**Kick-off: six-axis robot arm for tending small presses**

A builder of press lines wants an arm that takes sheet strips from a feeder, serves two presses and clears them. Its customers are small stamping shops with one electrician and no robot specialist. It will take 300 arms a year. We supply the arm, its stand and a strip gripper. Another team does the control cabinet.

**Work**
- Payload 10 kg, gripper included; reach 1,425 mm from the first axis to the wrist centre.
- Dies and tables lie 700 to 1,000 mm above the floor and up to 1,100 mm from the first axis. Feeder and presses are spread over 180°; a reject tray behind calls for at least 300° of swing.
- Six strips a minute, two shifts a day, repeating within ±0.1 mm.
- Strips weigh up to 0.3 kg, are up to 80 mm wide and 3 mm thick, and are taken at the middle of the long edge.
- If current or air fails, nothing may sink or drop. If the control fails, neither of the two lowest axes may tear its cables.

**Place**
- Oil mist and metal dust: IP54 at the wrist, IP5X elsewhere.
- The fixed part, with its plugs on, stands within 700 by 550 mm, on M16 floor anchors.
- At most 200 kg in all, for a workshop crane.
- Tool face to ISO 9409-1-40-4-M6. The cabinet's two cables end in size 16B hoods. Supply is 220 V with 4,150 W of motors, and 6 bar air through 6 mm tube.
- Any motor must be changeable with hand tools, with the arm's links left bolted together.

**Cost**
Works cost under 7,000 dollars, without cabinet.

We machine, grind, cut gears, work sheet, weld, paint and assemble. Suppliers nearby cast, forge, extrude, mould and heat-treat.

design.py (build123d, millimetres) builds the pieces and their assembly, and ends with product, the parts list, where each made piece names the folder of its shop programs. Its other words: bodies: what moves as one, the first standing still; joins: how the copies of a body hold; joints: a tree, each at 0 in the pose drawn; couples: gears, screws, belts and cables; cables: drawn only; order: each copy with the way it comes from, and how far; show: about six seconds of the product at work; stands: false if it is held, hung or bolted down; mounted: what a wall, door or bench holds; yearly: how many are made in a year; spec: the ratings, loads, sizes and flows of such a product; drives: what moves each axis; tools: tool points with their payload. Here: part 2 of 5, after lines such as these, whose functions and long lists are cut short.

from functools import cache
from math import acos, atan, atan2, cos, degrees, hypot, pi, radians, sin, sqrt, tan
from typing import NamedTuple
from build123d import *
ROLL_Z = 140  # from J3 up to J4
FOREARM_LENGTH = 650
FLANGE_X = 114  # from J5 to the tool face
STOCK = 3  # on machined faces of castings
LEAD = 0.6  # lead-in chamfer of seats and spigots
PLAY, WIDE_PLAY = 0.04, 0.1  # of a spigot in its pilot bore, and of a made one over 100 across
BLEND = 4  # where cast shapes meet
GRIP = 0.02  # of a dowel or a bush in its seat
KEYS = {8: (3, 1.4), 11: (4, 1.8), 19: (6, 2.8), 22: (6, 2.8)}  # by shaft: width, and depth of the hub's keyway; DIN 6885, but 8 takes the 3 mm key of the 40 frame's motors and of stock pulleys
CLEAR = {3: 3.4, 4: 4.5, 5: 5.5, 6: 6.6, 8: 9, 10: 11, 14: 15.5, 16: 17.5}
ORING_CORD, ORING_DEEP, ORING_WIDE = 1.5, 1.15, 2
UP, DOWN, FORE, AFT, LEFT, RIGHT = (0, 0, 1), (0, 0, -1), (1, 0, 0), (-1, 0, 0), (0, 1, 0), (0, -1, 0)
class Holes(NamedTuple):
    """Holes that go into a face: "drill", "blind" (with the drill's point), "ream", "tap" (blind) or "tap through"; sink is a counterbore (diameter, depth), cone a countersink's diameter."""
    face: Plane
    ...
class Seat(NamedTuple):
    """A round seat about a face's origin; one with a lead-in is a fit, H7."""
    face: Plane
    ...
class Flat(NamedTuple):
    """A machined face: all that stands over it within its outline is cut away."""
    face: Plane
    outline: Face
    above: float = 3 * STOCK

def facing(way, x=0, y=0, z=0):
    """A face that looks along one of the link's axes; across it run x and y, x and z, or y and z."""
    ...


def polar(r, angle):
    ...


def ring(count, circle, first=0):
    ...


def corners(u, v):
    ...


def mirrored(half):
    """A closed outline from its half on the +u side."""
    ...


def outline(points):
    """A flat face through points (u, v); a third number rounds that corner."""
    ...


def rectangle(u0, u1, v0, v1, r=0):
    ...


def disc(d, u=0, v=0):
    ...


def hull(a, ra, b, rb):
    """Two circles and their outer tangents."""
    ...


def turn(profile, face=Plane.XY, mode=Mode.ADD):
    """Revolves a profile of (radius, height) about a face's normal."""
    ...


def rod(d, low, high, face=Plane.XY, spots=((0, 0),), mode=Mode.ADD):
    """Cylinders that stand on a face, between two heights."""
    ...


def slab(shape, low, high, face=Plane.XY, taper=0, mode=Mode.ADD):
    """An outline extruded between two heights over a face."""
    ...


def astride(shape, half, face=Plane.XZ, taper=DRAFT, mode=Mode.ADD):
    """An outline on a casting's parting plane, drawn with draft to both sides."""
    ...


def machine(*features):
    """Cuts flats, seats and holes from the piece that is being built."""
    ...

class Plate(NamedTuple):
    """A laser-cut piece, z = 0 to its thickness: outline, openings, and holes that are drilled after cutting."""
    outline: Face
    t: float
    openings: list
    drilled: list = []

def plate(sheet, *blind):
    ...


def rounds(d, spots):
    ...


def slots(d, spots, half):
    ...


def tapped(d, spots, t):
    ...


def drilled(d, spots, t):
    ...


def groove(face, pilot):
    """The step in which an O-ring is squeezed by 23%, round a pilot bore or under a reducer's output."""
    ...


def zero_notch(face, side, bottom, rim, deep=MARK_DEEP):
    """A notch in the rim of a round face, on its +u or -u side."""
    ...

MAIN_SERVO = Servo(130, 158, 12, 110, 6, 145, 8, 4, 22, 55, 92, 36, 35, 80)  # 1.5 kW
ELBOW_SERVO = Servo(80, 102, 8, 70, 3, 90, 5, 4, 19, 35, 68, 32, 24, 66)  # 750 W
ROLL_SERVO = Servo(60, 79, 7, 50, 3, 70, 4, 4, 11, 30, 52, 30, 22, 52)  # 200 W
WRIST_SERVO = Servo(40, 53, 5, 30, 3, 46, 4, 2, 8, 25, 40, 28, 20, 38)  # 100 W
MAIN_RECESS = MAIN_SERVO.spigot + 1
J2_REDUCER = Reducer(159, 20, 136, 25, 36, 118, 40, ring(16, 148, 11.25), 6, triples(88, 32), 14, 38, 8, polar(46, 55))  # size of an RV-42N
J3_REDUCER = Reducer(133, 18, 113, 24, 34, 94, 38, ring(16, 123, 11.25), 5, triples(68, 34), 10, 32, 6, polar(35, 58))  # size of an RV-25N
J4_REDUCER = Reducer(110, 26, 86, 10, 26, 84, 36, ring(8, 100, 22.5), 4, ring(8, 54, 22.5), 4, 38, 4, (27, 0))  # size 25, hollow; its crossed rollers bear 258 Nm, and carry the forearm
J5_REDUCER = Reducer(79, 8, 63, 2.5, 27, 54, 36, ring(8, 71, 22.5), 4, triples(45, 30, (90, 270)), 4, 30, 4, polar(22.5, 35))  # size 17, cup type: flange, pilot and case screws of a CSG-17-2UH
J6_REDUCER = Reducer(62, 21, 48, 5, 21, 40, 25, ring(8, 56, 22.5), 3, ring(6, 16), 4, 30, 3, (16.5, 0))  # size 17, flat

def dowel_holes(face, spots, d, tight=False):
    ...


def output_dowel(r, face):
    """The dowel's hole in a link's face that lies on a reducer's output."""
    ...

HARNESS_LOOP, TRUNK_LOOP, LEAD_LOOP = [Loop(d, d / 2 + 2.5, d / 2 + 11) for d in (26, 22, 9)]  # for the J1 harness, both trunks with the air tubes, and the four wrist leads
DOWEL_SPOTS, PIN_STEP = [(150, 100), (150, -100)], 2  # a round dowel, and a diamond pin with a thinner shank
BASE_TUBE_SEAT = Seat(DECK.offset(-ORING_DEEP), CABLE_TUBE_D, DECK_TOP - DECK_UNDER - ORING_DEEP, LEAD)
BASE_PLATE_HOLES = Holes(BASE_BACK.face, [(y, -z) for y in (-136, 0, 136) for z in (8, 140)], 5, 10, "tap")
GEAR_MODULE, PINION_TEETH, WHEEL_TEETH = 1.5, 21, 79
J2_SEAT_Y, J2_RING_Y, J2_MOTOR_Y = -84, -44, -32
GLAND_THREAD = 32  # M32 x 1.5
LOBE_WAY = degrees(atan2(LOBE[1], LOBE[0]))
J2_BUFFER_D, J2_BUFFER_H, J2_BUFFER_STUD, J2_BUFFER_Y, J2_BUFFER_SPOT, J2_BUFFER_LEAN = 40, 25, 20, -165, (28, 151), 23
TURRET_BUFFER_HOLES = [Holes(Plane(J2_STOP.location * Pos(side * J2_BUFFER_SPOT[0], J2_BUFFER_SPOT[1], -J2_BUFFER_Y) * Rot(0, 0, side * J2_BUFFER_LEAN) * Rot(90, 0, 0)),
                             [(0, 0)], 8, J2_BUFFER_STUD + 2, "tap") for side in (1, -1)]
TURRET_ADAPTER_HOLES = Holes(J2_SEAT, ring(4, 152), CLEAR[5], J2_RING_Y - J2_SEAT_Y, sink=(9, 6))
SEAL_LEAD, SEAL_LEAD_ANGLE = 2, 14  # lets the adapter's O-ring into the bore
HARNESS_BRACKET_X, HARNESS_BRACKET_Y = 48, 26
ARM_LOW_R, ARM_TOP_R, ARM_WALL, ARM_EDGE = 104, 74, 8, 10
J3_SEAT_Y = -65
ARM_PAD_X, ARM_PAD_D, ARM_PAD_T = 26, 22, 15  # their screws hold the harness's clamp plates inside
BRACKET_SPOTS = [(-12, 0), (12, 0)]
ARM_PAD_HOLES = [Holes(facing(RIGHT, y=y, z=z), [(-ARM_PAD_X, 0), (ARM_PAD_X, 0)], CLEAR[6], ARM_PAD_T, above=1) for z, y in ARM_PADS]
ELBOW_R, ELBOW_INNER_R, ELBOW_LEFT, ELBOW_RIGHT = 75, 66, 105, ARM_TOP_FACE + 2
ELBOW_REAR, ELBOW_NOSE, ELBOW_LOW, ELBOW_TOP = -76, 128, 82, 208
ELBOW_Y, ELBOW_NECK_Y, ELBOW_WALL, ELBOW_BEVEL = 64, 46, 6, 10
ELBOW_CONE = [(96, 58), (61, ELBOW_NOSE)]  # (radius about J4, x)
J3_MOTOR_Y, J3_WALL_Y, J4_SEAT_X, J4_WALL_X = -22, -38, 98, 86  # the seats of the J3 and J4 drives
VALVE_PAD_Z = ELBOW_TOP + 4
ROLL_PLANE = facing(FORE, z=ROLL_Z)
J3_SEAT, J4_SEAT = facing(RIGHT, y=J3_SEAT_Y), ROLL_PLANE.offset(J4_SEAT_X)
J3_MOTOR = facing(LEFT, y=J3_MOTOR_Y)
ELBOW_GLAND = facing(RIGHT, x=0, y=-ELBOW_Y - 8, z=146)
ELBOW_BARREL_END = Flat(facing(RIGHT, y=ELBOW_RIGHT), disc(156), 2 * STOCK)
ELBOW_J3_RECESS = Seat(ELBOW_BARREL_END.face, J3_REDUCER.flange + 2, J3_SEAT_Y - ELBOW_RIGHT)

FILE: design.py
ELBOW_J3_SEAT = Seat(J3_SEAT.offset(-ORING_DEEP), J3_REDUCER.pilot, J3_WALL_Y - J3_SEAT_Y - ORING_DEEP, LEAD)
ELBOW_J3_HOLES = Holes(J3_SEAT, J3_REDUCER.case_spots, 5, 13, "tap")
ELBOW_ZERO_NOTCH = zero_notch(ELBOW_BARREL_END.face, 1, ARM_TOP_R - 4, ELBOW_R)
ELBOW_CAP_FACE = Flat(facing(LEFT, y=ELBOW_LEFT), disc(156), 2 * STOCK)
ELBOW_CAP_HOLES = Holes(ELBOW_CAP_FACE.face, ring(4, 139, 0), 3, 8, "tap")
ELBOW_MOTOR_FACE = Seat(J3_MOTOR.offset(STOCK), 108, STOCK, above=1)
ELBOW_MOTOR_SEAT = Seat(J3_MOTOR.offset(-ORING_DEEP), ELBOW_SERVO.pilot, J3_MOTOR_Y - J3_WALL_Y - ORING_DEEP, LEAD)
ELBOW_MOTOR_HOLES = Holes(J3_MOTOR, ring(4, ELBOW_SERVO.circle, 45), 5, 11, "tap")
ELBOW_NOSE_FACE = Flat(ROLL_PLANE.offset(ELBOW_NOSE), disc(134), 2 * STOCK)
ELBOW_J4_SEAT = Seat(ELBOW_NOSE_FACE.face, J4_REDUCER.flange, ELBOW_NOSE - J4_SEAT_X, LEAD)
ELBOW_J4_WAY = Seat(J4_SEAT, J4_REDUCER.pilot + 2, J4_SEAT_X - J4_WALL_X + 1)
ELBOW_J4_HOLES = Holes(J4_SEAT, J4_REDUCER.case_spots, 4, J4_SEAT_X - J4_WALL_X + 1, "tap through")
ELBOW_BACK = Flat(facing(AFT, x=ELBOW_REAR), rectangle(-70, 70, -215, 5))
REAR_COVER_SPOTS = [(side * y, -z) for y, z in ((55, 195), (55, 96), (32, 22)) for side in (1, -1)]
ELBOW_BACK_HOLES = Holes(ELBOW_BACK.face, REAR_COVER_SPOTS, 4, 7, "tap")
ELBOW_PAD = Flat(facing(UP, z=VALVE_PAD_Z), rectangle(-70, 70, -30, 30))
ELBOW_PAD_HOLES = Holes(ELBOW_PAD.face, [(x, y) for x in (-22, 48) for y in (-14, 14)], 5, 11, "tap through")
JUNCTION = facing(DOWN, z=ELBOW_TOP - 11)  # the harness's junction block hangs under the roof
ELBOW_JUNCTION_HOLES = Holes(ELBOW_PAD.face, [(-10, 0), (14, 0)], CLEAR[4], VALVE_PAD_Z - JUNCTION.origin.Z, sink=(8, 5))
ROLL_PLATE_X, ROLL_PLATE_T, ROLL_PLATE_TOP = 53, 5, 36  # the plate of the J4 motor
ELBOW_JACK_HOLE = Holes(ELBOW_PAD.face, [(ROLL_PLATE_X + ROLL_PLATE_T / 2, 0)], 5, 11, "tap through")  # for the screw that tensions the J4 belt
ELBOW_GLAND_HOLE = Holes(ELBOW_GLAND, [(0, 0)], GLAND_THREAD, 16, "tap through", sink=(48, 0), above=3)
ELBOW_NIPPLE = facing(AFT, x=-ELBOW_R + 3, y=-58)
ELBOW_NIPPLE_HOLE = Holes(ELBOW_NIPPLE, [(0, 0)], 6, 18, "tap through", sink=(12, 0), above=4)


def elbow_box(wall):
    """The box round the roll drive, or the room in it."""
    (big, start), (small, end) = ELBOW_CONE
    rear, front = (ELBOW_REAR + 11, J4_WALL_X) if wall else (ELBOW_REAR - 1.5 * STOCK, ELBOW_NOSE + STOCK + 10)
    nose = [(0, rear - 5), (big - wall, rear - 5), (big - wall, start - wall / 3), (small - wall, end - wall / 3), (small - wall - 1, end + STOCK), (0, end + STOCK)]
    with BuildPart() as p:
        astride(rectangle(rear, front, ELBOW_LOW + wall, ELBOW_TOP - wall), ELBOW_Y - wall)
        chamfer(p.edges().filter_by(Axis.X).filter_by(lambda e: abs(e.center().Y) > 1), ELBOW_BEVEL - wall / 2)
        turn(nose, ROLL_PLANE, Mode.INTERSECT)
    return p.part


@cache
def elbow_outside():
    slope, left, right = tan(radians(1)), ELBOW_LEFT + STOCK, STOCK - ELBOW_RIGHT
    rear = ELBOW_REAR - 1.5 * STOCK
    with BuildPart() as p:
        astride(outline([(rear, 6), (0, 6), (50, -40), (114, 70, 30), (114, 100), (rear, 100)]), ELBOW_NECK_Y)
        fillet(p.edges().filter_by(lambda e: abs(e.center().Y) > ELBOW_NECK_Y - 0.1 and e.center().X > 60 and e.center().Z < 95), 8)
        add(elbow_box(0))
        fillet(p.edges(Select.NEW).sort_by(SortBy.LENGTH)[-2:], BLEND)
        turn([(0, -left), (ELBOW_R - left * slope, -left), (ELBOW_R, 0), (ELBOW_R - right * slope, right), (0, right)], Plane.XZ)
        fillet(p.edges(Select.NEW).sort_by(SortBy.LENGTH)[-2:], BLEND)
        turn([(0, -10), (46, -10), (42, 2, 4), (0, 2)], ELBOW_GLAND)
        fillet(p.edges(Select.NEW), BLEND)
        astride(rectangle(-34, 63, ELBOW_TOP - 4, VALVE_PAD_Z + STOCK), 24, taper=2)
    return p.part


@cache
def elbow_room():
    """The room of the J3 and J4 drives."""
    neck = ELBOW_NECK_Y - ELBOW_WALL
    with BuildPart() as p:
        slab(outline([(ELBOW_REAR + 13, 30), (30, 30), (48, -28), (107, 74, 2), (J4_WALL_X - 2, 78, 4), (J4_WALL_X - 2, 100), (ELBOW_REAR + 13, 100)]), -neck, 33, Plane.XZ)
        rod(124, -J3_MOTOR_Y - STOCK, 60, Plane.XZ, mode=Mode.SUBTRACT)
        add(elbow_box(ELBOW_WALL))
        slab(rectangle(-17, 23, -9, 9, 6), -8, 0, JUNCTION, mode=Mode.SUBTRACT)
        slab(outline(mirrored([(33, 50, 6), (33, 92, 3), (48, 92, 6), (48, 196, 10)])), ELBOW_REAR - 7, ELBOW_REAR + 16, Plane.YZ)
        motor, wall, seat = -J3_MOTOR_Y - STOCK, STOCK - J3_WALL_Y, STOCK - J3_SEAT_Y
        pilot, case, recess = ELBOW_SERVO.pilot / 2 - STOCK, J3_REDUCER.pilot / 2 - STOCK, ELBOW_J3_RECESS.d / 2 - STOCK
        left, right = -ELBOW_LEFT - STOCK - 2, STOCK + 2 - ELBOW_RIGHT
        turn([(0, left), (ELBOW_INNER_R, left), (ELBOW_INNER_R, left + 20), (ELBOW_INNER_R + 2, left + 24), (ELBOW_INNER_R + 2, motor, 5), (pilot, motor), (pilot, wall),
              (case, wall), (case, seat), (recess, seat), (recess, right), (0, right)], Plane.XZ)
        slab(rectangle(-62, -50, -5, 5, 3), -J3_WALL_Y - 1, -ELBOW_NIPPLE.origin.Y, Plane.XZ)  # leads the grease from the nipple past the reducer's case
        way, bore = ELBOW_J4_WAY.d / 2 - STOCK, J4_REDUCER.flange / 2 - STOCK
        turn([(0, 80), (way, 80), (way, J4_SEAT_X + STOCK), (bore, J4_SEAT_X + STOCK), (bore, ELBOW_NOSE + STOCK + 2), (0, ELBOW_NOSE + STOCK + 2)], ROLL_PLANE)
    return p.part


def make_elbow_housing():
    with BuildPart() as p:
        add(elbow_outside())
        add(elbow_room(), mode=Mode.SUBTRACT)
        machine(ELBOW_BARREL_END, ELBOW_J3_RECESS, groove(J3_SEAT, J3_REDUCER.pilot), ELBOW_J3_SEAT, ELBOW_J3_HOLES)
        machine(ELBOW_CAP_FACE, ELBOW_CAP_HOLES, ELBOW_MOTOR_FACE, groove(J3_MOTOR, ELBOW_SERVO.pilot), ELBOW_MOTOR_SEAT, ELBOW_MOTOR_HOLES)
        machine(ELBOW_NOSE_FACE, ELBOW_J4_SEAT, ELBOW_J4_WAY, ELBOW_J4_HOLES, ELBOW_BACK, ELBOW_BACK_HOLES)
        machine(ELBOW_PAD, ELBOW_PAD_HOLES, ELBOW_JUNCTION_HOLES, ELBOW_JACK_HOLE, ELBOW_GLAND_HOLE, ELBOW_NIPPLE_HOLE, ELBOW_ZERO_NOTCH)
    return p.part


# ---------------------------------------------------------------- forearm tube, fork and wrist body
TUBE_START, TUBE_END, TUBE_R, TUBE_WALL = 163, 462, 42, 6
TUBE_FLANGE_D, TUBE_FLANGE_T, TUBE_PILOT = 110, 8, 48
FLUTE_IN, FLUTE_R, FLUTE_START, FLUTE_RUN_OUT = 19.5, 6, 240, 60  # four flutes lead a key to the fork's screws
FORK_SCREW_OUT, TUBE_EAR_T, HEAD_SEAT_D, HEAD_SEAT_OUT, HEAD_SEAT_W = 26, 15, 36, 48.5, 4  # the heads' seats are cut with a disc cutter
TUBE_BACK = Flat(facing(AFT, x=TUBE_START), disc(120), 2 * STOCK)
TUBE_FRONT = Flat(facing(FORE, x=TUBE_END), disc(100), 2 * STOCK)
TUBE_BACK_SEAT = Seat(TUBE_BACK.face, TUBE_PILOT + 20, 12, LEAD)
TUBE_FRONT_SEAT = Seat(TUBE_FRONT.face, TUBE_PILOT, 19, LEAD)
TUBE_FLANGE_FACE, TUBE_RELIEF = facing(FORE, x=TUBE_START + TUBE_FLANGE_T), (TUBE_R + 1.5, 6)  # the screw heads' seat: inner radius, height
TUBE_FLANGE_HOLES = Holes(TUBE_BACK.face, [polar(49.5, a + b) for a in (0, 90, 180, 270) for b in (-14, 14)], CLEAR[5], TUBE_FLANGE_T)
TUBE_FORK_HOLES = Holes(facing(AFT, x=TUBE_END - TUBE_EAR_T), corners(FORK_SCREW_OUT, FORK_SCREW_OUT), CLEAR[6], TUBE_EAR_T)
HEAD_SEAT_SPOTS = ring(4, 2 * HEAD_SEAT_OUT, 45)
TUBE_DOWELS = [dowel_holes(TUBE_BACK.face, [(49.5, 0)], 4), dowel_holes(TUBE_FRONT.face, [(33, 0)], 4)]


@cache
def flutes(wall):
    """The four flutes, with draft to both sides, or what they take from the core."""
    near, far, slope = FLUTE_IN - wall, TUBE_R + 12, tan(radians(2))
    end = TUBE_FORK_HOLES.face.origin.X - STOCK + wall
    section = Plane.YZ.offset(FLUTE_START) * outline([(near, near + 0.3, FLUTE_R + wall), (far, near + 0.3 - slope * (far - near)), (far, far), (near, far)])
    run_out = Vector(-FLUTE_RUN_OUT, 10, 10)
    with BuildPart() as p:
        extrude(section, TUBE_END - FLUTE_START, dir=FORE)
        split(bisect_by=Plane((end, near, 0), z_dir=(-1, slope, 0)))
        extrude(section, run_out.length, dir=run_out)
        mirror(about=Plane.XZ)
        mirror(about=Plane.XY)
    return p.part


@cache
def tube_outside():
    face, cut = TUBE_START + TUBE_FLANGE_T, flutes(0)
    with BuildPart() as p:
        rod(2 * TUBE_R, TUBE_START, TUBE_END + STOCK, Plane.YZ)
        add(cut, mode=Mode.SUBTRACT)
        turn([(0, TUBE_START - STOCK), (TUBE_FLANGE_D / 2, TUBE_START - STOCK), (TUBE_FLANGE_D / 2, face + 1.5), (TUBE_R - 2, face + 2.5), (0, face + 2.5)], Plane.YZ)
    return p.part


@cache
def tube_room():
    r, back, front, cut = TUBE_R - TUBE_WALL, TUBE_BACK_SEAT.d / 2 - STOCK, TUBE_PILOT / 2 - STOCK, flutes(TUBE_WALL)
    with BuildPart() as p:
        turn([(0, TUBE_START - 5), (back, TUBE_START - 5), (back, TUBE_START + 8), (r, TUBE_START + 14), (r, TUBE_END - 34, 5), (front, TUBE_END - 20), (front, TUBE_END + 5), (0, TUBE_END + 5)], Plane.YZ)
        add(cut, mode=Mode.SUBTRACT)
    return p.part


def make_forearm_tube():
    outside, room = tube_outside(), tube_room()
    with BuildPart() as p:
        add(outside)
        add(room, mode=Mode.SUBTRACT)
        turn([(TUBE_RELIEF[0], 0), (60, 0), (60, TUBE_RELIEF[1]), TUBE_RELIEF], TUBE_FLANGE_FACE, Mode.SUBTRACT)
        rod(HEAD_SEAT_D, 0, HEAD_SEAT_W, TUBE_FORK_HOLES.face, HEAD_SEAT_SPOTS, Mode.SUBTRACT)
        machine(TUBE_BACK, TUBE_FRONT, TUBE_BACK_SEAT, TUBE_FRONT_SEAT, TUBE_FLANGE_HOLES, TUBE_FORK_HOLES, *TUBE_DOWELS)
    return p.part


# The fork's origin is the wrist centre.
FORK_R, FORK_BACK_X, FORK_Y, FORK_GAP, FORK_FLOOR, FORK_WALL = 48, -130, 72, 38, 46, 4.5
FORK_POCKET_R, FORK_REAR, FORK_REAR_T, FORK_NOSE = 40, TUBE_END - FOREARM_LENGTH, 12, -61.5
FORK_NECK_R, FORK_SCREW_R = 44.5, 43.4
J5_MOTOR_X, J6_MOTOR_X, BELT_TRAVEL = -96, -140, 1.5  # for belts of 290 and 355, and each way to fit and tension them
MOTOR_PLATE_SPOTS = [(20, 30), (20, -30)]
BELT_COVER_SPOTS = [(x, side * FORK_SCREW_R) for x in (-12, -66, -120) for side in (1, -1)] + [(FORK_SCREW_R, 0), (FORK_BACK_X - FORK_SCREW_R, 0)]
FORK_SIDES = [Flat(facing(way, y=way[1] * FORK_Y), rectangle(-180, 55, -55, 55)) for way in (LEFT, RIGHT)]
FORK_FLOORS = [Flat(facing(way, y=way[1] * FORK_FLOOR), hull((FORK_BACK_X, 0), 37, (0, 0), 37), STOCK + 2) for way in (LEFT, RIGHT)]
FORK_FLANGE_ROOMS = [Seat(side.face, J5_REDUCER.flange + 1.2, FORK_Y - FORK_FLOOR) for side in FORK_SIDES]
FORK_SEATS = [Seat(floor.face, J5_REDUCER.pilot, FORK_FLOOR - FORK_GAP + 1, LEAD) for floor in FORK_FLOORS]
FORK_SEAT_HOLES = [Holes(floor.face, J5_REDUCER.case_spots, J5_REDUCER.case_screw, FORK_FLOOR - FORK_GAP + 1, "tap through") for floor in FORK_FLOORS]
FORK_PLATE_HOLES = [Holes(floor.face, [(x + u, v) for u, v in MOTOR_PLATE_SPOTS], 4, FORK_FLOOR - FORK_GAP + 1, "tap through") for floor, x in zip(FORK_FLOORS, (J5_MOTOR_X, J6_MOTOR_X))]
FORK_COVER_HOLES = [Holes(side.face, BELT_COVER_SPOTS, 3, 8, "tap") for side in FORK_SIDES]
FORK_BACK = facing(AFT, x=FORK_REAR)
FORK_SPIGOT = 5
FORK_GLAND_HOLE, FORK_WAY_D = Holes(FORK_BACK.offset(FORK_SPIGOT), [(0, 0)], 25, 13, "tap through"), 30  # M25 x 1.5, for the gland that holds the wrist leads
FORK_SCREW_HOLES = Holes(FORK_BACK, TUBE_FORK_HOLES.spots, 6, 17, "tap")
FORK_DOWEL = dowel_holes(FORK_BACK, TUBE_DOWELS[1].spots, 4, True)
FORK_ZERO_HOLE = Holes(FORK_SIDES[1].face, [polar(FORK_SCREW_R + 0.2, 10)], 4, FORK_Y - FORK_GAP, "ream")  # under the right cover: a pin through it into the wrist body sets J5 to zero


def fork_nose(inset):
    """The wedge between the cheeks: 3.6 clear of the wrist at 135 degrees each way, which is more than the two cast faces stray."""
    tip = FORK_NOSE + 4 - inset * sqrt(2)
    return [(tip - 60, -60), (tip, 0, 10 - inset), (tip - 60, 60)]


@cache
def fork_outside():
    with BuildPart() as p:
        astride(hull((FORK_BACK_X, 0), FORK_R, (0, 0), FORK_R), FORK_Y + STOCK, taper=1)
        back = FORK_REAR - FORK_SPIGOT - 2
        turn([(0, back), (TUBE_PILOT / 2 + STOCK, back), (TUBE_PILOT / 2 + STOCK, FORK_REAR - STOCK), (FORK_NECK_R, FORK_REAR - 2), (FORK_NECK_R + 0.5, FORK_BACK_X), (0, FORK_BACK_X)], Plane.YZ)
    return p.part

@cache
def fork_rooms():
    """The motors' room with both belt pockets, and the gap between the cheeks."""
    half = WRIST_SERVO.square / 2 + 1.2
    with BuildPart() as inner:
        slab(outline([*fork_nose(FORK_WALL), (FORK_REAR, 60), (FORK_REAR, -60)]), -FORK_GAP, FORK_GAP, Plane.XZ)
        with BuildPart(mode=Mode.INTERSECT):
            slab(hull((FORK_BACK_X, 0), FORK_R - 6.5, (0, 0), FORK_R - 6.5), -FORK_GAP, FORK_GAP, Plane.XZ)
            rod(2 * FORK_NECK_R - 12, FORK_REAR + FORK_REAR_T + 2, FORK_BACK_X, Plane.YZ)
        rod(14, -FORK_SCREW_HOLES.depth - 6, 0, FORK_BACK, FORK_SCREW_HOLES.spots, Mode.SUBTRACT)
        rod(FORK_GLAND_HOLE.d - 2 * STOCK, FORK_REAR - 9, FORK_BACK_X, Plane.YZ)
        rod(FORK_WAY_D, FORK_REAR - FORK_SPIGOT + FORK_GLAND_HOLE.depth, FORK_BACK_X, Plane.YZ)
        with BuildSketch(Plane.XZ):  # windows through which the motors go in, with their plugs, and with room for the belts' travel
            with Locations((J6_MOTOR_X, 0)):
                RectangleRounded(2 * (half + BELT_TRAVEL), 2 * half, 4)
                RectangleRounded(20, 2 * half + 16, 4)
            with Locations(Pos(J5_MOTOR_X, 0) * Rot(0, 0, 45)):
                RectangleRounded(2 * half + BELT_TRAVEL * sqrt(2), 2 * half + BELT_TRAVEL * sqrt(2), 4)
                with Locations((0, 5)):
                    RectangleRounded(20, 2 * half + 6, 4)
            add(rectangle(J6_MOTOR_X, J5_MOTOR_X - 6, -half, half))
        extrude(amount=FORK_FLOOR + STOCK + 1, both=True)
        for floor in FORK_FLOORS:
            slab(hull((FORK_BACK_X, 0), FORK_POCKET_R, (0, 0), FORK_POCKET_R - 2), STOCK, FORK_Y - FORK_FLOOR + STOCK + 2, floor.face)
    with BuildPart() as gap:
        slab(outline([*fork_nose(0), (60, 60), (60, -60)]), -FORK_GAP, FORK_GAP, Plane.XZ)
        rod(J5_REDUCER.pilot - 2 * STOCK, -FORK_FLOOR - STOCK - 1, FORK_FLOOR + STOCK + 1, Plane.XZ)
    return inner.part, gap.part


def make_wrist_fork():
    spigot = TUBE_PILOT / 2 - PLAY / 2
    with BuildPart() as p:
        add(fork_outside())
        add(fork_rooms(), mode=Mode.SUBTRACT)
        turn([(0, FORK_SPIGOT), (spigot - LEAD, FORK_SPIGOT), (spigot, FORK_SPIGOT - LEAD), (spigot, 0), (50, 0), (50, 12), (0, 12)], FORK_BACK, Mode.SUBTRACT)
        machine(*FORK_SIDES, *FORK_FLOORS, *FORK_FLANGE_ROOMS, *FORK_SEATS, *FORK_SEAT_HOLES, *FORK_PLATE_HOLES, *FORK_COVER_HOLES)
        machine(FORK_GLAND_HOLE, FORK_SCREW_HOLES, FORK_DOWEL, FORK_ZERO_HOLE)
    return p.part


WRIST_R, WRIST_HUB_R, WRIST_Y, WRIST_FRONT, WRIST_REAR, WRIST_CAP_R = 37, 41, 35, 77, -44, 23
GEAR_ROOM_D, MITRE_BACK = 29, 23  # the mitre gears' room, and their mounting distance
SMALL_BEARING, SMALL_SEAT = (8, 16, 5), 16.01  # 688, tight on its shaft and free to slide in its seat
J5_OUTPUT_Y = FORK_FLOOR + J5_REDUCER.flange_t - J5_REDUCER.output_z
TRUNNION_D, TRUNNION_Y = 52, -29
WRIST_SIDES = [Flat(facing(way, y=way[1] * WRIST_Y), rectangle(-50, 85, -48, 48)) for way in (LEFT, RIGHT)]
WRIST_J5_CLEAR = Seat(WRIST_SIDES[0].face, J5_REDUCER.pilot + 3, 9)
WRIST_J5_SEAT = Seat(WRIST_SIDES[0].face.offset(-WRIST_J5_CLEAR.depth), J5_REDUCER.output, WRIST_Y - WRIST_J5_CLEAR.depth - J5_OUTPUT_Y, LEAD)
WRIST_J5_DOWEL = output_dowel(J5_REDUCER, facing(LEFT, y=J5_OUTPUT_Y))
WRIST_TRUNNION_SEAT = Seat(WRIST_SIDES[1].face, TRUNNION_D + 2, WRIST_Y + TRUNNION_Y)
TRUNNION_FACE = facing(RIGHT, y=TRUNNION_Y)
WRIST_CROSS_BORE = Seat(TRUNNION_FACE.offset(-ORING_DEEP), GEAR_ROOM_D, -TRUNNION_Y - ORING_DEEP, LEAD)
WRIST_J5_HOLES = Holes(TRUNNION_FACE, J5_REDUCER.output_spots, CLEAR[4], J5_OUTPUT_Y - TRUNNION_Y, sink=(7.5, 30))
WRIST_TRUNNION_HOLES = Holes(TRUNNION_FACE, [polar(21, a) for a in (25, 155, 205, 335)], 3, 8, "tap")
WRIST_BACK = Flat(facing(AFT, x=WRIST_REAR), disc(56), 2 * STOCK)
WRIST_GEAR_ROOM = Seat(WRIST_BACK.face, GEAR_ROOM_D, MITRE_BACK + 1 - WRIST_REAR)
WRIST_INNER_SEAT = Seat(facing(AFT, x=MITRE_BACK + 1), SMALL_SEAT, 6, 0.4)
WRIST_CAP_HOLES = Holes(WRIST_BACK.face, ring(4, 38, 45), 3, 7, "tap")
WRIST_FACE = Flat(facing(FORE, x=WRIST_FRONT), disc(80), 2 * STOCK)
WRIST_J6_SEAT = Seat(WRIST_FACE.face.offset(-ORING_DEEP), J6_REDUCER.pilot, 7 - ORING_DEEP, LEAD)
WRIST_OUTER_SEAT = Seat(WRIST_FACE.face.offset(-7), SMALL_SEAT, SMALL_BEARING[2], 0.4)
WRIST_SHAFT_WAY = Holes(WRIST_OUTER_SEAT.face, [(0, 0)], 13.5, 48)
WRIST_J6_HOLES = Holes(WRIST_FACE.face, J6_REDUCER.case_spots, 3, 10, "tap")
WRIST_ZERO_HOLE = Holes(WRIST_SIDES[1].face, FORK_ZERO_HOLE.spots, FORK_ZERO_HOLE.d, 4.5, "ream")
WRIST_ZERO_NOTCH = zero_notch(WRIST_FACE.face, -1, J6_REDUCER.flange / 2 + 0.5, WRIST_R)
WRIST_GROOVES = [groove(WRIST_BACK.face, GEAR_ROOM_D), groove(TRUNNION_FACE, GEAR_ROOM_D), groove(WRIST_FACE.face, J6_REDUCER.pilot)]


@cache
def wrist_outside():
    front, rear = WRIST_FRONT + 2, WRIST_REAR - 2
    with BuildPart() as p:
        turn([(0, rear - 1), (WRIST_CAP_R, rear), (WRIST_CAP_R + 1, -20), (WRIST_R - 1, -10), (WRIST_R, 10), (WRIST_R, front - 8, 6), (WRIST_R - 3, front), (0, front + 1)], Plane.YZ)
        astride(disc(2 * WRIST_HUB_R), WRIST_Y + 2, taper=2)
    return p.part


@cache
def wrist_room():
    """The cored ways of both shafts."""
    r = GEAR_ROOM_D / 2 - 2
    with BuildPart() as p:
        turn([(0, WRIST_REAR - 5), (r, WRIST_REAR - 5), (r, MITRE_BACK - 2), (6, MITRE_BACK - 1), (6, 36), (WRIST_R - 9, 37, 5), (WRIST_R - 9, 60, 5),
              (6, 61), (6, WRIST_FRONT - 5), (22, WRIST_FRONT - 5), (22, WRIST_FRONT + 5), (0, WRIST_FRONT + 5)], Plane.YZ)
        rod(2 * r - 1, 0, WRIST_Y + 4, Plane.XZ)
    return p.part


def make_wrist_body():
    with BuildPart() as p:
        add(wrist_outside())
        add(wrist_room(), mode=Mode.SUBTRACT)
        machine(*WRIST_SIDES, WRIST_J5_CLEAR, WRIST_J5_SEAT, WRIST_TRUNNION_SEAT, WRIST_CROSS_BORE, WRIST_J5_HOLES, WRIST_TRUNNION_HOLES, *WRIST_GROOVES)
        machine(WRIST_BACK, WRIST_GEAR_ROOM, WRIST_INNER_SEAT, WRIST_CAP_HOLES, WRIST_FACE, WRIST_J6_SEAT, WRIST_OUTER_SEAT, WRIST_SHAFT_WAY, WRIST_J6_HOLES)
        machine(WRIST_J5_DOWEL, WRIST_ZERO_HOLE, WRIST_ZERO_NOTCH)
    return p.part


# ---------------------------------------------------------------- turned pieces: profiles of (radius, height)
def shaft_r(d):
    return (d - PLAY) / 2


ADAPTER_R = (J2_REDUCER.pilot - 0.01) / 2  # ground to h6 for the reducer's own H7 bore, which keeps the motor within 0.03 of its axis
NOSE_R = (J4_REDUCER.flange - WIDE_PLAY) / 2


def revolved(profile, *features):
    with BuildPart() as p:
        turn(profile)
        machine(*features)
    return p.part


BACKLASH = 0.06


def spur_outline(teeth):
    """Involute teeth of 20 degrees, the first one on +x."""
    pitch = GEAR_MODULE * teeth / 2
    base, tip, root = pitch * cos(radians(20)), pitch + GEAR_MODULE, pitch - 1.25 * GEAR_MODULE
    involute = lambda r: tan(acos(min(base / r, 1))) - acos(min(base / r, 1))
    half = lambda r: degrees((pi * GEAR_MODULE - BACKLASH) / 4 / pitch + involute(pitch) - involute(r))
    radii, edges = (root, pitch - 0.2 * GEAR_MODULE, tip), []
    for k in range(teeth):
        rising, falling = [[polar(r, 360 * k / teeth + side * half(r)) for r in radii[::-side]] for side in (-1, 1)]
        edges += [Edge.make_three_point_arc(*rising), Edge.make_line(rising[2], falling[0]), Edge.make_three_point_arc(*falling)]
        edges.append(Edge.make_line(falling[2], polar(root, 360 * (k + 1) / teeth - half(root))))
    return Face(Wire(edges))


CABLE_TUBE_H = 125
BUSH_L, BUSH_LAND, BUSH_GROOVE_R = 10, 7, 17.5  # a bush clips over the land in the tube's lower mouth, into the groove behind it
CABLE_TUBE = [(17.8, 0), (19.4, 0), (20.03, 1), (20.03, BASE_TUBE_SEAT.depth), (21, BASE_TUBE_SEAT.depth), (21, 111), (20, 112), (20, CABLE_TUBE_H - 2), (19.2, CABLE_TUBE_H), (17.8, CABLE_TUBE_H), (17, CABLE_TUBE_H - 0.8),
              (17, BUSH_L), (BUSH_GROOVE_R, BUSH_L), (BUSH_GROOVE_R, BUSH_LAND), (17, BUSH_LAND), (17, 0.8)]


def make_cable_tube():
    return revolved(CABLE_TUBE)


def make_j2_buffer():
    stud = TURRET_BUFFER_HOLES[0].d / 2
    return revolved([(0, -J2_BUFFER_STUD), (stud, -J2_BUFFER_STUD), (stud, 0), (J2_BUFFER_D / 2, 0), (J2_BUFFER_D / 2, J2_BUFFER_H, 3), (0, J2_BUFFER_H)])


KEY_W, KEY_OUT = KEYS[MAIN_SERVO.shaft]
PINION_FACE, PINION_NECK, PINION_H, PINION_FLOOR, PINION_SINK = 15, 28.5, 65, 30, 7
PINION_TIP_R = GEAR_MODULE * (PINION_TEETH / 2 + 1)
PINION_KEYWAY = PINION_FLOOR + 4
PINION_RUN_OUT = Holes(facing(FORE, x=18, z=PINION_KEYWAY), [(0, 0)], 7, 9)  # the keyway ends in a cross hole, for the tool and its chips
PINION = [(5.5, 0), (PINION_TIP_R - LEAD, 0), (PINION_TIP_R, LEAD), (PINION_TIP_R, PINION_FACE), (13, PINION_FACE), (13, PINION_NECK), (18, PINION_NECK), (18, PINION_H - 1), (17, PINION_H),
          (MAIN_SERVO.shaft / 2 + LEAD, PINION_H), (MAIN_SERVO.shaft / 2, PINION_H - LEAD), (MAIN_SERVO.shaft / 2, PINION_FLOOR), (3.3, PINION_FLOOR), (3.3, PINION_SINK), (5.5, PINION_SINK)]


def make_j1_pinion():
    with BuildPart() as p:
        turn(PINION)
        slab(disc(50).cut(spur_outline(PINION_TEETH)).faces()[0], 0, PINION_FACE, mode=Mode.SUBTRACT)
        slab(rectangle(0, MAIN_SERVO.shaft / 2 + KEY_OUT, -KEY_W / 2, KEY_W / 2), PINION_KEYWAY, PINION_H, mode=Mode.SUBTRACT)
        machine(PINION_RUN_OUT)
    return p.part


ADAPTER_T, ADAPTER_SPIGOT, ADAPTER_LAND = J2_MOTOR_Y - J2_RING_Y, 13, 7
ADAPTER_GROOVE, ADAPTER_ROOT, ADAPTER_RING, ADAPTER_SEAL_Z = ADAPTER_T + SEAL_LEAD + ADAPTER_LAND, J2_REDUCER.pilot / 2 - ORING_DEEP, 133, 17
J1_SEAL, J2_SEAL, J3_SEAL = (40, 52, 7), (36, 52, 7), (30, 70, 10)
ADAPTER = [(55 + LEAD, 0), (81.4, 0), (82, LEAD), (82, ADAPTER_T), (ADAPTER_R, ADAPTER_T), (ADAPTER_R, ADAPTER_GROOVE), (ADAPTER_ROOT, ADAPTER_GROOVE), (ADAPTER_ROOT, ADAPTER_GROOVE + ORING_WIDE),
           (ADAPTER_R, ADAPTER_GROOVE + ORING_WIDE), (ADAPTER_R, ADAPTER_T + ADAPTER_SPIGOT - LEAD), (ADAPTER_R - LEAD, ADAPTER_T + ADAPTER_SPIGOT), (26 + LEAD, ADAPTER_T + ADAPTER_SPIGOT),
           (26, ADAPTER_T + ADAPTER_SPIGOT - LEAD), (26, ADAPTER_SEAL_Z), (22, ADAPTER_SEAL_Z), (22, MAIN_RECESS), (55, MAIN_RECESS), (55, LEAD)]
ADAPTER_MOTOR_HOLES = Holes(facing(DOWN), ring(4, MAIN_SERVO.circle, 45 - LOBE_WAY), 8, ADAPTER_T, "tap through")
ADAPTER_HOLES = Holes(facing(DOWN), TURRET_ADAPTER_HOLES.spots, 5, ADAPTER_T, "tap through")


def make_motor_adapter():
    return revolved(ADAPTER, ADAPTER_MOTOR_HOLES, ADAPTER_HOLES)


NOSE_X, NOSE_H, NOSE_DEEP = J4_SEAT_X + J4_REDUCER.flange_t, 30, 22
NOSE_SPIGOT = ELBOW_NOSE - NOSE_X + 0.3  # the shoulder stands off the housing, so that the screws clamp the reducer's case
NOSE_SEAL = (70, 85, 7)
NOSE_RING = [(44 + LEAD, 0), (NOSE_R - LEAD, 0), (NOSE_R, LEAD), (NOSE_R, NOSE_SPIGOT), (60, NOSE_SPIGOT), (57, NOSE_H - 1), (56, NOSE_H), (42.5 + LEAD, NOSE_H), (42.5, NOSE_H - LEAD), (42.5, NOSE_DEEP), (44, NOSE_DEEP), (44, LEAD)]
NOSE_HOLES = Holes(facing(UP, z=NOSE_H), J4_REDUCER.case_spots, CLEAR[4], NOSE_H, sink=(8, 5))
ROLL_NOTCH_R = 52
NOSE_ZERO_NOTCH = zero_notch(NOSE_HOLES.face, -1, ROLL_NOTCH_R, 58)


def make_nose_ring():
    return revolved(NOSE_RING, NOSE_HOLES, NOSE_ZERO_NOTCH)


SPINDLE_X = J4_SEAT_X + J4_REDUCER.output_z
SPINDLE_H, SPINDLE_WEB, SLEEVE_D = TUBE_START - SPINDLE_X, 10, 22
SPINDLE = [(SLEEVE_D / 2, -3), (shaft_r(40) - LEAD, -3), (shaft_r(40), LEAD - 3), (shaft_r(40), 0), (34, 0), (35, 3), (35, SPINDLE_H - 8), (54.5, SPINDLE_H - 8), (55, SPINDLE_H - 7.5), (55, SPINDLE_H),
           (shaft_r(68), SPINDLE_H), (shaft_r(68), SPINDLE_H + 4 - LEAD), (shaft_r(68) - LEAD, SPINDLE_H + 4), (31, SPINDLE_H + 4), (31, SPINDLE_WEB), (SLEEVE_D / 2 + LEAD, SPINDLE_WEB), (SLEEVE_D / 2, SPINDLE_WEB - LEAD)]
SPINDLE_HOLES = Holes(facing(DOWN), J4_REDUCER.output_spots, CLEAR[4], SPINDLE_WEB)
SPINDLE_FLANGE_HOLES = Holes(facing(UP, z=SPINDLE_H), TUBE_FLANGE_HOLES.spots, 5, 8, "tap through")
SPINDLE_DOWELS = [output_dowel(J4_REDUCER, SPINDLE_HOLES.face), dowel_holes(SPINDLE_FLANGE_HOLES.face, TUBE_DOWELS[0].spots, 4, True)]
SPINDLE_ZERO_NOTCH = zero_notch(SPINDLE_FLANGE_HOLES.face, -1, ROLL_NOTCH_R, 55, 8.5)


def make_roll_spindle():
    return revolved(SPINDLE, SPINDLE_HOLES, SPINDLE_FLANGE_HOLES, *SPINDLE_DOWELS, SPINDLE_ZERO_NOTCH)


SLEEVE_END, SLEEVE_SEAT_R, BARB_R, BARB_Z = -77, SLEEVE_D / 2 - 0.03, SLEEVE_D / 2 + 0.35, -3.2  # keeps the wrist's leads off the fast hollow shaft
SLEEVE = [(9.5, SLEEVE_END), (10.7, SLEEVE_END), (10.7, BARB_Z - 4), (BARB_R, BARB_Z - 0.5), (BARB_R, BARB_Z), (SLEEVE_SEAT_R, BARB_Z), (SLEEVE_SEAT_R, SPINDLE_WEB),
          (13, SPINDLE_WEB), (13, SPINDLE_WEB + 3), (10, SPINDLE_WEB + 3), (9, SPINDLE_WEB + 2), (9, SLEEVE_END + 0.5)]


def make_cable_sleeve():
    return revolved(SLEEVE)


BELT_PITCH, BELT_LINE, BELT_W, BELT_T = 5, 0.57, 9, 1.5  # HTD 5M
GROOVE_R, GROOVE_DEEP, GROOVE_FLARE, GROOVE_TIP = 1.6, 2.2, 6, 0.5  # its groove, for a tooth 3.05 wide and 2.06 high with root fillets of 0.43
PULLEY_HUB, PULLEY_RIM, PULLEY_FACE = 5, 1, 10.5
PULLEY_OUT = {"J4": 9.5, "J5": 7, "J6": 4.5}  # from each motor's flange
ROLL_TEETH, ROLL_PULLEY_X, ROLL_PULLEY_FACE = (20, 32), 68, 12
BEND_TEETH, TWIST_TEETH = (15, 24), (15, 15)


def pulley_r(teeth):
    return teeth * BELT_PITCH / 2 / pi - BELT_LINE


@cache
def pulley_outline(teeth):
    """Round grooves with flared flanks and rounded tips, the first one on +x."""
    r = pulley_r(teeth)
    with BuildSketch() as s:
        Circle(r)
        with PolarLocations(r - GROOVE_DEEP + GROOVE_R, teeth):
            add(hull((0, 0), GROOVE_R, (2, 0), GROOVE_R + 2 * sin(radians(GROOVE_FLARE))), mode=Mode.SUBTRACT)
        fillet(s.vertices().filter_by(lambda v: hypot(v.X, v.Y) > r - 0.01), GROOVE_TIP)
    return s.face()


def pulley_grooves(teeth, low, high):
    slab(disc(2 * pulley_r(teeth) + 2).cut(pulley_outline(teeth)).faces()[0], low, high, mode=Mode.SUBTRACT)


ROLL_PULLEY_R = pulley_r(ROLL_TEETH[1])
ROLL_PULLEY = [(12.5, 0), (ROLL_PULLEY_R, 0), (ROLL_PULLEY_R, ROLL_PULLEY_FACE), (27, ROLL_PULLEY_FACE), (27, ROLL_PULLEY_FACE + 3), (19.4, ROLL_PULLEY_FACE + 3), (19, ROLL_PULLEY_FACE + 2.6), (19, ROLL_PULLEY_FACE), (12, ROLL_PULLEY_FACE), (12, 0.5)]
ROLL_PULLEY_HOLES = Holes(facing(DOWN), ring(4, 31, 45), CLEAR[3], ROLL_PULLEY_FACE)


def make_roll_pulley():
    with BuildPart() as p:
        turn(ROLL_PULLEY)
        pulley_grooves(ROLL_TEETH[1], 0, ROLL_PULLEY_FACE)
        machine(ROLL_PULLEY_HOLES)
    return p.part


SIDE_BEARING, SIDE_BEARING_Y = (25, 37, 7), -41  # 6805
TRUNNION_SHOULDER, SMALL_SEAT_R = TRUNNION_Y - SIDE_BEARING_Y, WRIST_INNER_SEAT.d / 2
TRUNNION = [(8.4, -5), (shaft_r(GEAR_ROOM_D) - LEAD, -5), (shaft_r(GEAR_ROOM_D), LEAD - 5), (shaft_r(GEAR_ROOM_D), 0), (TRUNNION_D / 2, 0), (TRUNNION_D / 2, 4), (14.25, 4), (14.25, TRUNNION_SHOULDER),
            (12.505, TRUNNION_SHOULDER), (12.505, 21 - LEAD), (12.505 - LEAD, 21), (8.4, 21), (SMALL_SEAT_R, 20.6), (SMALL_SEAT_R, 16), (6.75, 16), (6.75, 1), (SMALL_SEAT_R, 1), (SMALL_SEAT_R, -4.6)]
TRUNNION_HOLES = Holes(facing(UP, z=4), WRIST_TRUNNION_HOLES.spots, CLEAR[3], 4)


def make_trunnion():
    return revolved(TRUNNION, TRUNNION_HOLES)


CAP_R, CAP_BORE_R = J5_REDUCER.pilot / 2 - 0.1, SIDE_BEARING[1] / 2 + 0.01  # the cap finds its place on the bearing, whose outer ring floats in it
CAP_RIM = J5_REDUCER.flange / 2
BEARING_CAP = [(CAP_BORE_R + LEAD, -7), (CAP_R - LEAD, -7), (CAP_R, LEAD - 7), (CAP_R, 0), (CAP_RIM, 0), (CAP_RIM, 3.5), (CAP_RIM - 0.5, 4), (16.75, 4), (16.75, 3), (CAP_BORE_R, 3), (CAP_BORE_R, LEAD - 7)]
BEARING_CAP_HOLES = Holes(facing(UP, z=4), J5_REDUCER.case_spots, CLEAR[J5_REDUCER.case_screw], 4)


def make_bearing_cap():
    return revolved(BEARING_CAP, BEARING_CAP_HOLES)


# Both wrist shafts are measured from the wrist centre
SHAFT_R, SHAFT_START, SHAFT_FLAT = 4.004, 11.5, 3.5  # k5 under the bearings
SMALL_KEY, SMALL_KEY_L, KEYSEAT_FLOOR = KEYS[SMALL_BEARING[0]][0], 8, 2.2
PULLEY_Y = FORK_FLOOR + PULLEY_OUT["J6"]
WAVE_WEB_Z, WAVE_H = 9, 12  # the web of the J6 wave generator is screwed to the shaft's end
CROSS_END, TWIST_END, CLIP_X, CLIP_GROOVE = 68, WRIST_FRONT + WAVE_WEB_Z, WRIST_FRONT - 7 + 0.15, 0.75
CENTRE_DEEP = 2
CENTRE_R = CENTRE_DEEP * tan(radians(30))
SHAFT_HEAD = [(0, SHAFT_START), (3.5, SHAFT_START), (3.99, SHAFT_START + 0.5), (3.99, MITRE_BACK), (5.25, MITRE_BACK), (5.25, MITRE_BACK + 2), (SHAFT_R, MITRE_BACK + 2)]
CROSS_SHAFT = SHAFT_HEAD + [(SHAFT_R, PULLEY_Y - 0.5), (3.99, PULLEY_Y), (3.99, CROSS_END - 0.5), (3.5, CROSS_END), (CENTRE_R, CROSS_END), (0, CROSS_END - CENTRE_DEEP)]
TWIST_SHAFT = SHAFT_HEAD + [(SHAFT_R, CLIP_X), (3, CLIP_X), (3, CLIP_X + CLIP_GROOVE), (3.99, CLIP_X + CLIP_GROOVE), (3.99, TWIST_END - 0.5), (3.5, TWIST_END), (CENTRE_R, TWIST_END), (0, TWIST_END - CENTRE_DEEP)]
KEY_OUTLINE = hull(((SMALL_KEY - SMALL_KEY_L) / 2, 0), SMALL_KEY / 2, ((SMALL_KEY_L - SMALL_KEY) / 2, 0), SMALL_KEY / 2)
GEAR_KEYSEAT, PULLEY_KEYSEAT = [Flat(Plane((KEYSEAT_FLOOR, 0, middle), x_dir=UP, z_dir=FORE), KEY_OUTLINE, 2) for middle in (17.5, PULLEY_Y + 8)]
TWIST_FLAT = (WRIST_FRONT - 2, TWIST_END + 1)
TWIST_END_HOLE = Holes(facing(UP, z=TWIST_END), [(0, 0)], 3, 8, "tap")


def make_cross_shaft():
    return revolved(CROSS_SHAFT, GEAR_KEYSEAT, PULLEY_KEYSEAT)


def make_twist_shaft():
    with BuildPart() as p:
        turn(TWIST_SHAFT)
        slab(rectangle(SHAFT_FLAT, 6, -5, 5), *TWIST_FLAT, mode=Mode.SUBTRACT)
        machine(GEAR_KEYSEAT, TWIST_END_HOLE)
    return p.part


WRIST_CAP = [(0, -3), (shaft_r(GEAR_ROOM_D) - LEAD, -3), (shaft_r(GEAR_ROOM_D), LEAD - 3), (shaft_r(GEAR_ROOM_D), 0), (WRIST_CAP_R, 0), (WRIST_CAP_R, 2.5), (WRIST_CAP_R - 0.5, 3), (0, 3)]
WRIST_CAP_SCREWS = Holes(facing(UP, z=3), WRIST_CAP_HOLES.spots, CLEAR[3], 3)


def make_wrist_cap():
    return revolved(WRIST_CAP, WRIST_CAP_SCREWS)


FLANGE_T, FLANGE_FLOOR = FLANGE_X - WRIST_FRONT - J6_REDUCER.output_z, 3.5  # ISO 9409-1-40-4-M6, with 6 of the recess free over the screws' heads
TOOL_FLANGE = [(0, -2), (shaft_r(8) - 0.4, -2), (shaft_r(8), -1.6), (shaft_r(8), 0), (24.99, 0), (24.99, FLANGE_T - LEAD), (24.99 - LEAD, FLANGE_T), (12.5 + LEAD, FLANGE_T), (12.5, FLANGE_T - LEAD), (12.5, FLANGE_FLOOR), (0, FLANGE_FLOOR)]
FLANGE_SCREW_HOLES = Holes(facing(UP, z=FLANGE_FLOOR), J6_REDUCER.output_spots, CLEAR[4], FLANGE_FLOOR)
FLANGE_TOOL_HOLES = Holes(facing(UP, z=FLANGE_T), ring(4, 40, 45), 6, FLANGE_T, "tap through")
FLANGE_PIN_HOLE = Holes(FLANGE_TOOL_HOLES.face, [(0, 20)], 6, FLANGE_T, "ream")
FLANGE_DOWEL = output_dowel(J6_REDUCER, facing(DOWN))
FLANGE_ZERO_NOTCH = zero_notch(FLANGE_TOOL_HOLES.face, -1, 22.5, 25, FLANGE_T + 0.5)


def make_tool_flange():
    return revolved(TOOL_FLANGE, FLANGE_SCREW_HOLES, FLANGE_TOOL_HOLES, FLANGE_PIN_HOLE, FLANGE_DOWEL, FLANGE_ZERO_NOTCH)


TOOL_T = 10
TOOL_PILOT = [(0, -3), (shaft_r(25) - LEAD, -3), (shaft_r(25), LEAD - 3), (shaft_r(25), 0), (10.03, 0), (10.03, TOOL_T - 1), (9.5, TOOL_T), (0, TOOL_T)]


def make_tool_pilot():
    return revolved(TOOL_PILOT)


# ---------------------------------------------------------------- flat pieces
# On the base's and the elbow's back, u runs to the left and v down.
CONNECTOR_SPOTS, CONNECTOR_SCREWS = [(-48, -77), (-103, -77)], corners(16, 51.5)  # size 16B: holes 103 x 32
CONNECTOR_HOLES = [(u + a, v + b) for u, v in CONNECTOR_SPOTS for a, b in CONNECTOR_SCREWS]
AIR_INLETS, UNION_HOLE = [(60, -100), (92, -100)], 12.5
CELL_BRACKET_SPOTS = [(-6, -60), (30, -60)]
CONNECTOR_PLATE = Plate(rectangle(-144, 144, -146, -2, 3), 4, rounds(CLEAR[5], BASE_PLATE_HOLES.spots) + rounds(UNION_HOLE, AIR_INLETS) + [rectangle(u - 17.5, u + 17.5, v - 43, v + 43, 2) for u, v in CONNECTOR_SPOTS],
                        [tapped(4, CONNECTOR_HOLES + CELL_BRACKET_SPOTS, 4)])
ELBOW_CAP = Plate(disc(2 * ELBOW_R - 3.6), 3, rounds(CLEAR[3], ELBOW_CAP_HOLES.spots))
AIR_OUTLETS, REAR_GLAND, REAR_PLUG = [(-21, -166), (26, -150)], (-36, -168), (26, -180)  # to the valves, and a spare line
REAR_COVER = Plate(outline(mirrored([(45, -9, 3), (45, -83, 3), (54, -83), (63, -92), (63, -198), (54, -207)])), 3,
                   rounds(CLEAR[4], REAR_COVER_SPOTS) + rounds(UNION_HOLE, AIR_OUTLETS) + rounds(6.4, [REAR_GLAND, REAR_PLUG]))
BELT_COVER = Plate(hull((FORK_BACK_X, 0), FORK_R - 1.2, (0, 0), FORK_R - 1.2), 2.5, rounds(CLEAR[3], BELT_COVER_SPOTS))
GASKET = Plate(BELT_COVER.outline, 0.5, [hull((FORK_BACK_X, 0), FORK_POCKET_R, (0, 0), FORK_POCKET_R), *rounds(3.2, BELT_COVER_SPOTS)])
GASKET_FITTED = 0.42
ROLL_MOTOR_DROP, STANDOFF_H = 46.5, J4_SEAT_X - J4_REDUCER.back - ROLL_PLATE_X - ROLL_PLATE_T  # for a belt of 225
ROLL_POSTS = [(side * u, v) for u, v in ((35, -14), (27, 27)) for side in (1, -1)]
CLAMP_POST, CLAMP_POST_H = (-40, ELBOW_GLAND.origin.Z + TRUNK_LOOP.tab - ROLL_Z), 40  # the plate also carries the clamps of the trunks and of the wrist leads
LEAD_BRACKET_V, LEAD_FOOT_SPOTS = LEAD_LOOP.r + 6, [(-10, -12), (10, -12)]
ROLL_PLATE = Plate(outline(mirrored([(30, -77, 3), (30, -29, 4), (47, -19, 4), (47, ROLL_PLATE_TOP, 4)])), ROLL_PLATE_T, [disc(26), disc(ROLL_SERVO.pilot + 0.2, 0, -ROLL_MOTOR_DROP), *slots(CLEAR[4], ROLL_POSTS, (0, BELT_TRAVEL))],
                   [tapped(4, [(u, v - ROLL_MOTOR_DROP) for u, v in ring(4, ROLL_SERVO.circle, 45)] + [(u, LEAD_BRACKET_V - v) for u, v in LEAD_FOOT_SPOTS], ROLL_PLATE_T), tapped(5, [CLAMP_POST], ROLL_PLATE_T)])
WRIST_PLATE = Plate(outline([(28, 35, 3), (5, 35, 4), (-19.6, 19.6, 2), (-23, 0, 10), (-19.6, -19.6, 2), (5, -35, 4), (28, -35, 3)]), 4, [disc(WRIST_SERVO.pilot + 0.2), *slots(CLEAR[4], MOTOR_PLATE_SPOTS, (BELT_TRAVEL, 0))],
                    [tapped(4, [polar(WRIST_SERVO.circle / 2, a) for a in (90, 135, 270, 315)], 4)])
ARM_CLAMP_V = 16  # from a pad's screws to the clamp, toward the arm's middle

CLAMP_PLATE = Plate(rectangle(-ARM_PAD_X - 8, ARM_PAD_X + 8, -8, ARM_CLAMP_V + 8, 3), 5, [], [tapped(6, ARM_PAD_HOLES[0].spots, 5), tapped(5, [(TRUNK_LOOP.tab, ARM_CLAMP_V)], 5)])
VALVE_SPOTS = {"dump": [(-56, 19), (-56, -19)], "gripper": [(-2, -17), (30, 17)], "switch": [(70, 14), (126, -14)]}
VALVE_PLATE = Plate(rectangle(-76, 136, -42, 42, 3), 8, [], [drilled(CLEAR[5], ELBOW_PAD_HOLES.spots, 8), tapped(4, sum(VALVE_SPOTS.values(), []), 8)])
TOOL_REACH, BAR_LENGTH, GRIPPER_OUT = 235, 215, 150
BAR_SPOTS, GRIPPER_SPOTS = [(-12, 0), (12, 0)], [(GRIPPER_OUT + 4, 0), (GRIPPER_OUT + 32, 0)]
BAR_DOWEL_SPOTS, GRIPPER_DOWEL_SPOTS = [(0, 9), (0, -9)], [(GRIPPER_OUT + 18, 8), (GRIPPER_OUT + 18, -8)]
TOOL_ARM_DOWELS = dowel_holes(facing(UP, y=TOOL_REACH, z=TOOL_T), BAR_DOWEL_SPOTS, 4, True)
BAR_DOWELS = [dowel_holes(facing(DOWN), BAR_DOWEL_SPOTS, 4), dowel_holes(facing(UP, z=TOOL_T), GRIPPER_DOWEL_SPOTS, 4, True)]
TOOL_ARM = Plate(outline(mirrored([(26, -26, 12), (26, 40, 20), (21, TOOL_REACH + 16, 3)])), TOOL_T, [],
                 [drilled(CLEAR[6], FLANGE_TOOL_HOLES.spots, TOOL_T), tapped(6, [(u, TOOL_REACH) for u, _ in BAR_SPOTS], TOOL_T), Holes(facing(UP, z=TOOL_T), FLANGE_PIN_HOLE.spots, 6 - PIN_STEP - GRIP, TOOL_T, "ream"), Holes(facing(UP, z=TOOL_T), [(0, 0)], 20, TOOL_T, "ream")])
CROSS_BAR = Plate(rectangle(-21, BAR_LENGTH - 21, -15, 15, 3), TOOL_T, [], [drilled(CLEAR[6], BAR_SPOTS + GRIPPER_SPOTS, TOOL_T)])
FINGER_SPOTS = [(-5, 7), (5, 7)]
FINGER = Plate(outline(mirrored([(10, 0, 1), (10, 18, 4), (25, 26, 4), (25, 50, 3)])), 5, [], [tapped(4, FINGER_SPOTS, 5)])
FINGER_PAD = Plate(rectangle(-24, 24, 28, 49, 2), 1, [])
PRESSURE_T = 5


def pressure_plate(r, width):
    """Lies under three of a reducer's output screws, and spreads their load over the arm's aluminium."""
    spots = r.output_spots[:3]
    with BuildSketch() as s:
        SlotArc(Edge.make_three_point_arc(*spots), width)
    return Plate(s.face(), PRESSURE_T, rounds(CLEAR[r.output_screw], spots))


J2_PRESSURE_PLATE, J3_PRESSURE_PLATE = pressure_plate(J2_REDUCER, 29), pressure_plate(J3_REDUCER, 22)


def make_j2_pressure_plate():
    return plate(J2_PRESSURE_PLATE)


def make_j3_pressure_plate():
    return plate(J3_PRESSURE_PLATE)


def make_finger_pad():
    return plate(FINGER_PAD)


def make_connector_plate():
    return plate(CONNECTOR_PLATE)


def make_elbow_cap():
    return plate(ELBOW_CAP)


def make_rear_cover():
    return plate(REAR_COVER)


def make_belt_cover():
    return plate(BELT_COVER)


def make_gasket():
    return plate(GASKET)


def make_roll_motor_plate():
    return plate(ROLL_PLATE)


def make_wrist_motor_plate():
    return plate(WRIST_PLATE)


def make_clamp_plate():
    return plate(CLAMP_PLATE)


def make_valve_plate():
    return plate(VALVE_PLATE)


def make_tool_arm():
    return plate(TOOL_ARM, TOOL_ARM_DOWELS)


def make_cross_bar():
    return plate(CROSS_BAR, *BAR_DOWELS)


def make_finger():
    return plate(FINGER)


class Angle(NamedTuple):
    """A bracket with one bend about x: its foot lies on z = 0 and ends at v = 0, where the bend begins; the leg's v runs from where the bend ends."""
    t: float
    radius: float
    angle: float
    foot: Plate
    leg: Plate

    def leg_place(self):
        reach = self.radius + self.t
        return Pos(0, 0, reach) * Rot(self.angle, 0, 0) * Pos(0, 0, -reach)


def bracket(a):
    width, foot, leg = a.foot.outline.bounding_box(), plate(a.foot), plate(a.leg)
    with BuildPart() as p:
        add(foot)
        revolve(Plane.XZ * rectangle(width.min.X, width.max.X, 0, a.t), Axis((0, 0, a.radius + a.t), FORE), a.angle)
        add(a.leg_place() * leg)
    return p.part


CONDUIT_D, GROMMET_D, CONDUIT_EYE, BRACKET_FOOT = 34, 38, 30, 8  # the brackets hold the conduits' ends in the arm
CONDUIT_BRACKET = Angle(3, 3, 60, Plate(outline(mirrored([(18, -BRACKET_FOOT - 6, 3), (18, 0)])), 3, rounds(CLEAR[4], [(u, -BRACKET_FOOT) for u, _ in BRACKET_SPOTS])),
                        Plate(outline(mirrored([(18, 0), (18, 6), (23, 14), (23, CONDUIT_EYE + 23, 18)])), 3, [disc(GROMMET_D, 0, CONDUIT_EYE)]))
CELL_D, CELL_L, CELL_U, CELL_V = 26, 50, 13.1, 29  # two ER26500, side by side on the shelf
WAIST = CELL_U + CELL_D / 2  # where the tie goes round the shelf
BOARD_SIZE, BOARD_T, BOARD_V, BOARD_LIFT, CLINCH_D = (56, 36), 1.6, -58, 6, 4.2
BOARD_SPOTS, CELL_FOOT_SPOTS = corners(24, 14), [(-18, -14), (18, -14)]
CELL_BRACKET = Angle(2, 2, 90, Plate(outline(mirrored([(30, -78, 3), (30, 0)])), 2, rounds(CLEAR[4], CELL_FOOT_SPOTS), [drilled(CLINCH_D, [(u, v + BOARD_V) for u, v in BOARD_SPOTS], 2)]),
                     Plate(outline(mirrored([(30, 0), (30, CELL_V - 3, 1), (WAIST, CELL_V - 3, 0.5), (WAIST, CELL_V + 3, 0.5), (30, CELL_V + 3, 1), (30, 56, 3)])), 2, []))


HARNESS_FOOT, HARNESS_CLAMP_V = 80, 66  # the bracket holds the upper end of the J1 harness's twist
HARNESS_FOOT_SPOTS = [(side * HARNESS_BRACKET_Y, -HARNESS_FOOT) for side in (1, -1)]
HARNESS_BRACKET = Angle(3, 3, 90, Plate(outline(mirrored([(33, -HARNESS_FOOT - 8, 3), (33, 0)])), 3, rounds(CLEAR[5], HARNESS_FOOT_SPOTS)),
                        Plate(outline(mirrored([(33, 0), (33, HARNESS_CLAMP_V + 10, 3)])), 3, [], [tapped(5, [(HARNESS_LOOP.tab, HARNESS_CLAMP_V)], 3)]))
LEAD_CLAMP_V = 10  # the bracket holds the wrist leads where they go into J4
LEAD_BRACKET = Angle(3, 3, 90, Plate(outline(mirrored([(22, -19, 3), (22, 0)])), 3, rounds(CLEAR[4], LEAD_FOOT_SPOTS)),
                     Plate(outline(mirrored([(22, 0), (22, LEAD_CLAMP_V + 8, 3)])), 3, [], [tapped(5, [(LEAD_LOOP.tab, LEAD_CLAMP_V)], 3)]))


def make_harness_bracket():
    return bracket(HARNESS_BRACKET)


def make_lead_bracket():
    return bracket(LEAD_BRACKET)


def make_conduit_bracket():
    return bracket(CONDUIT_BRACKET)


def make_cell_bracket():
    return bracket(CELL_BRACKET)
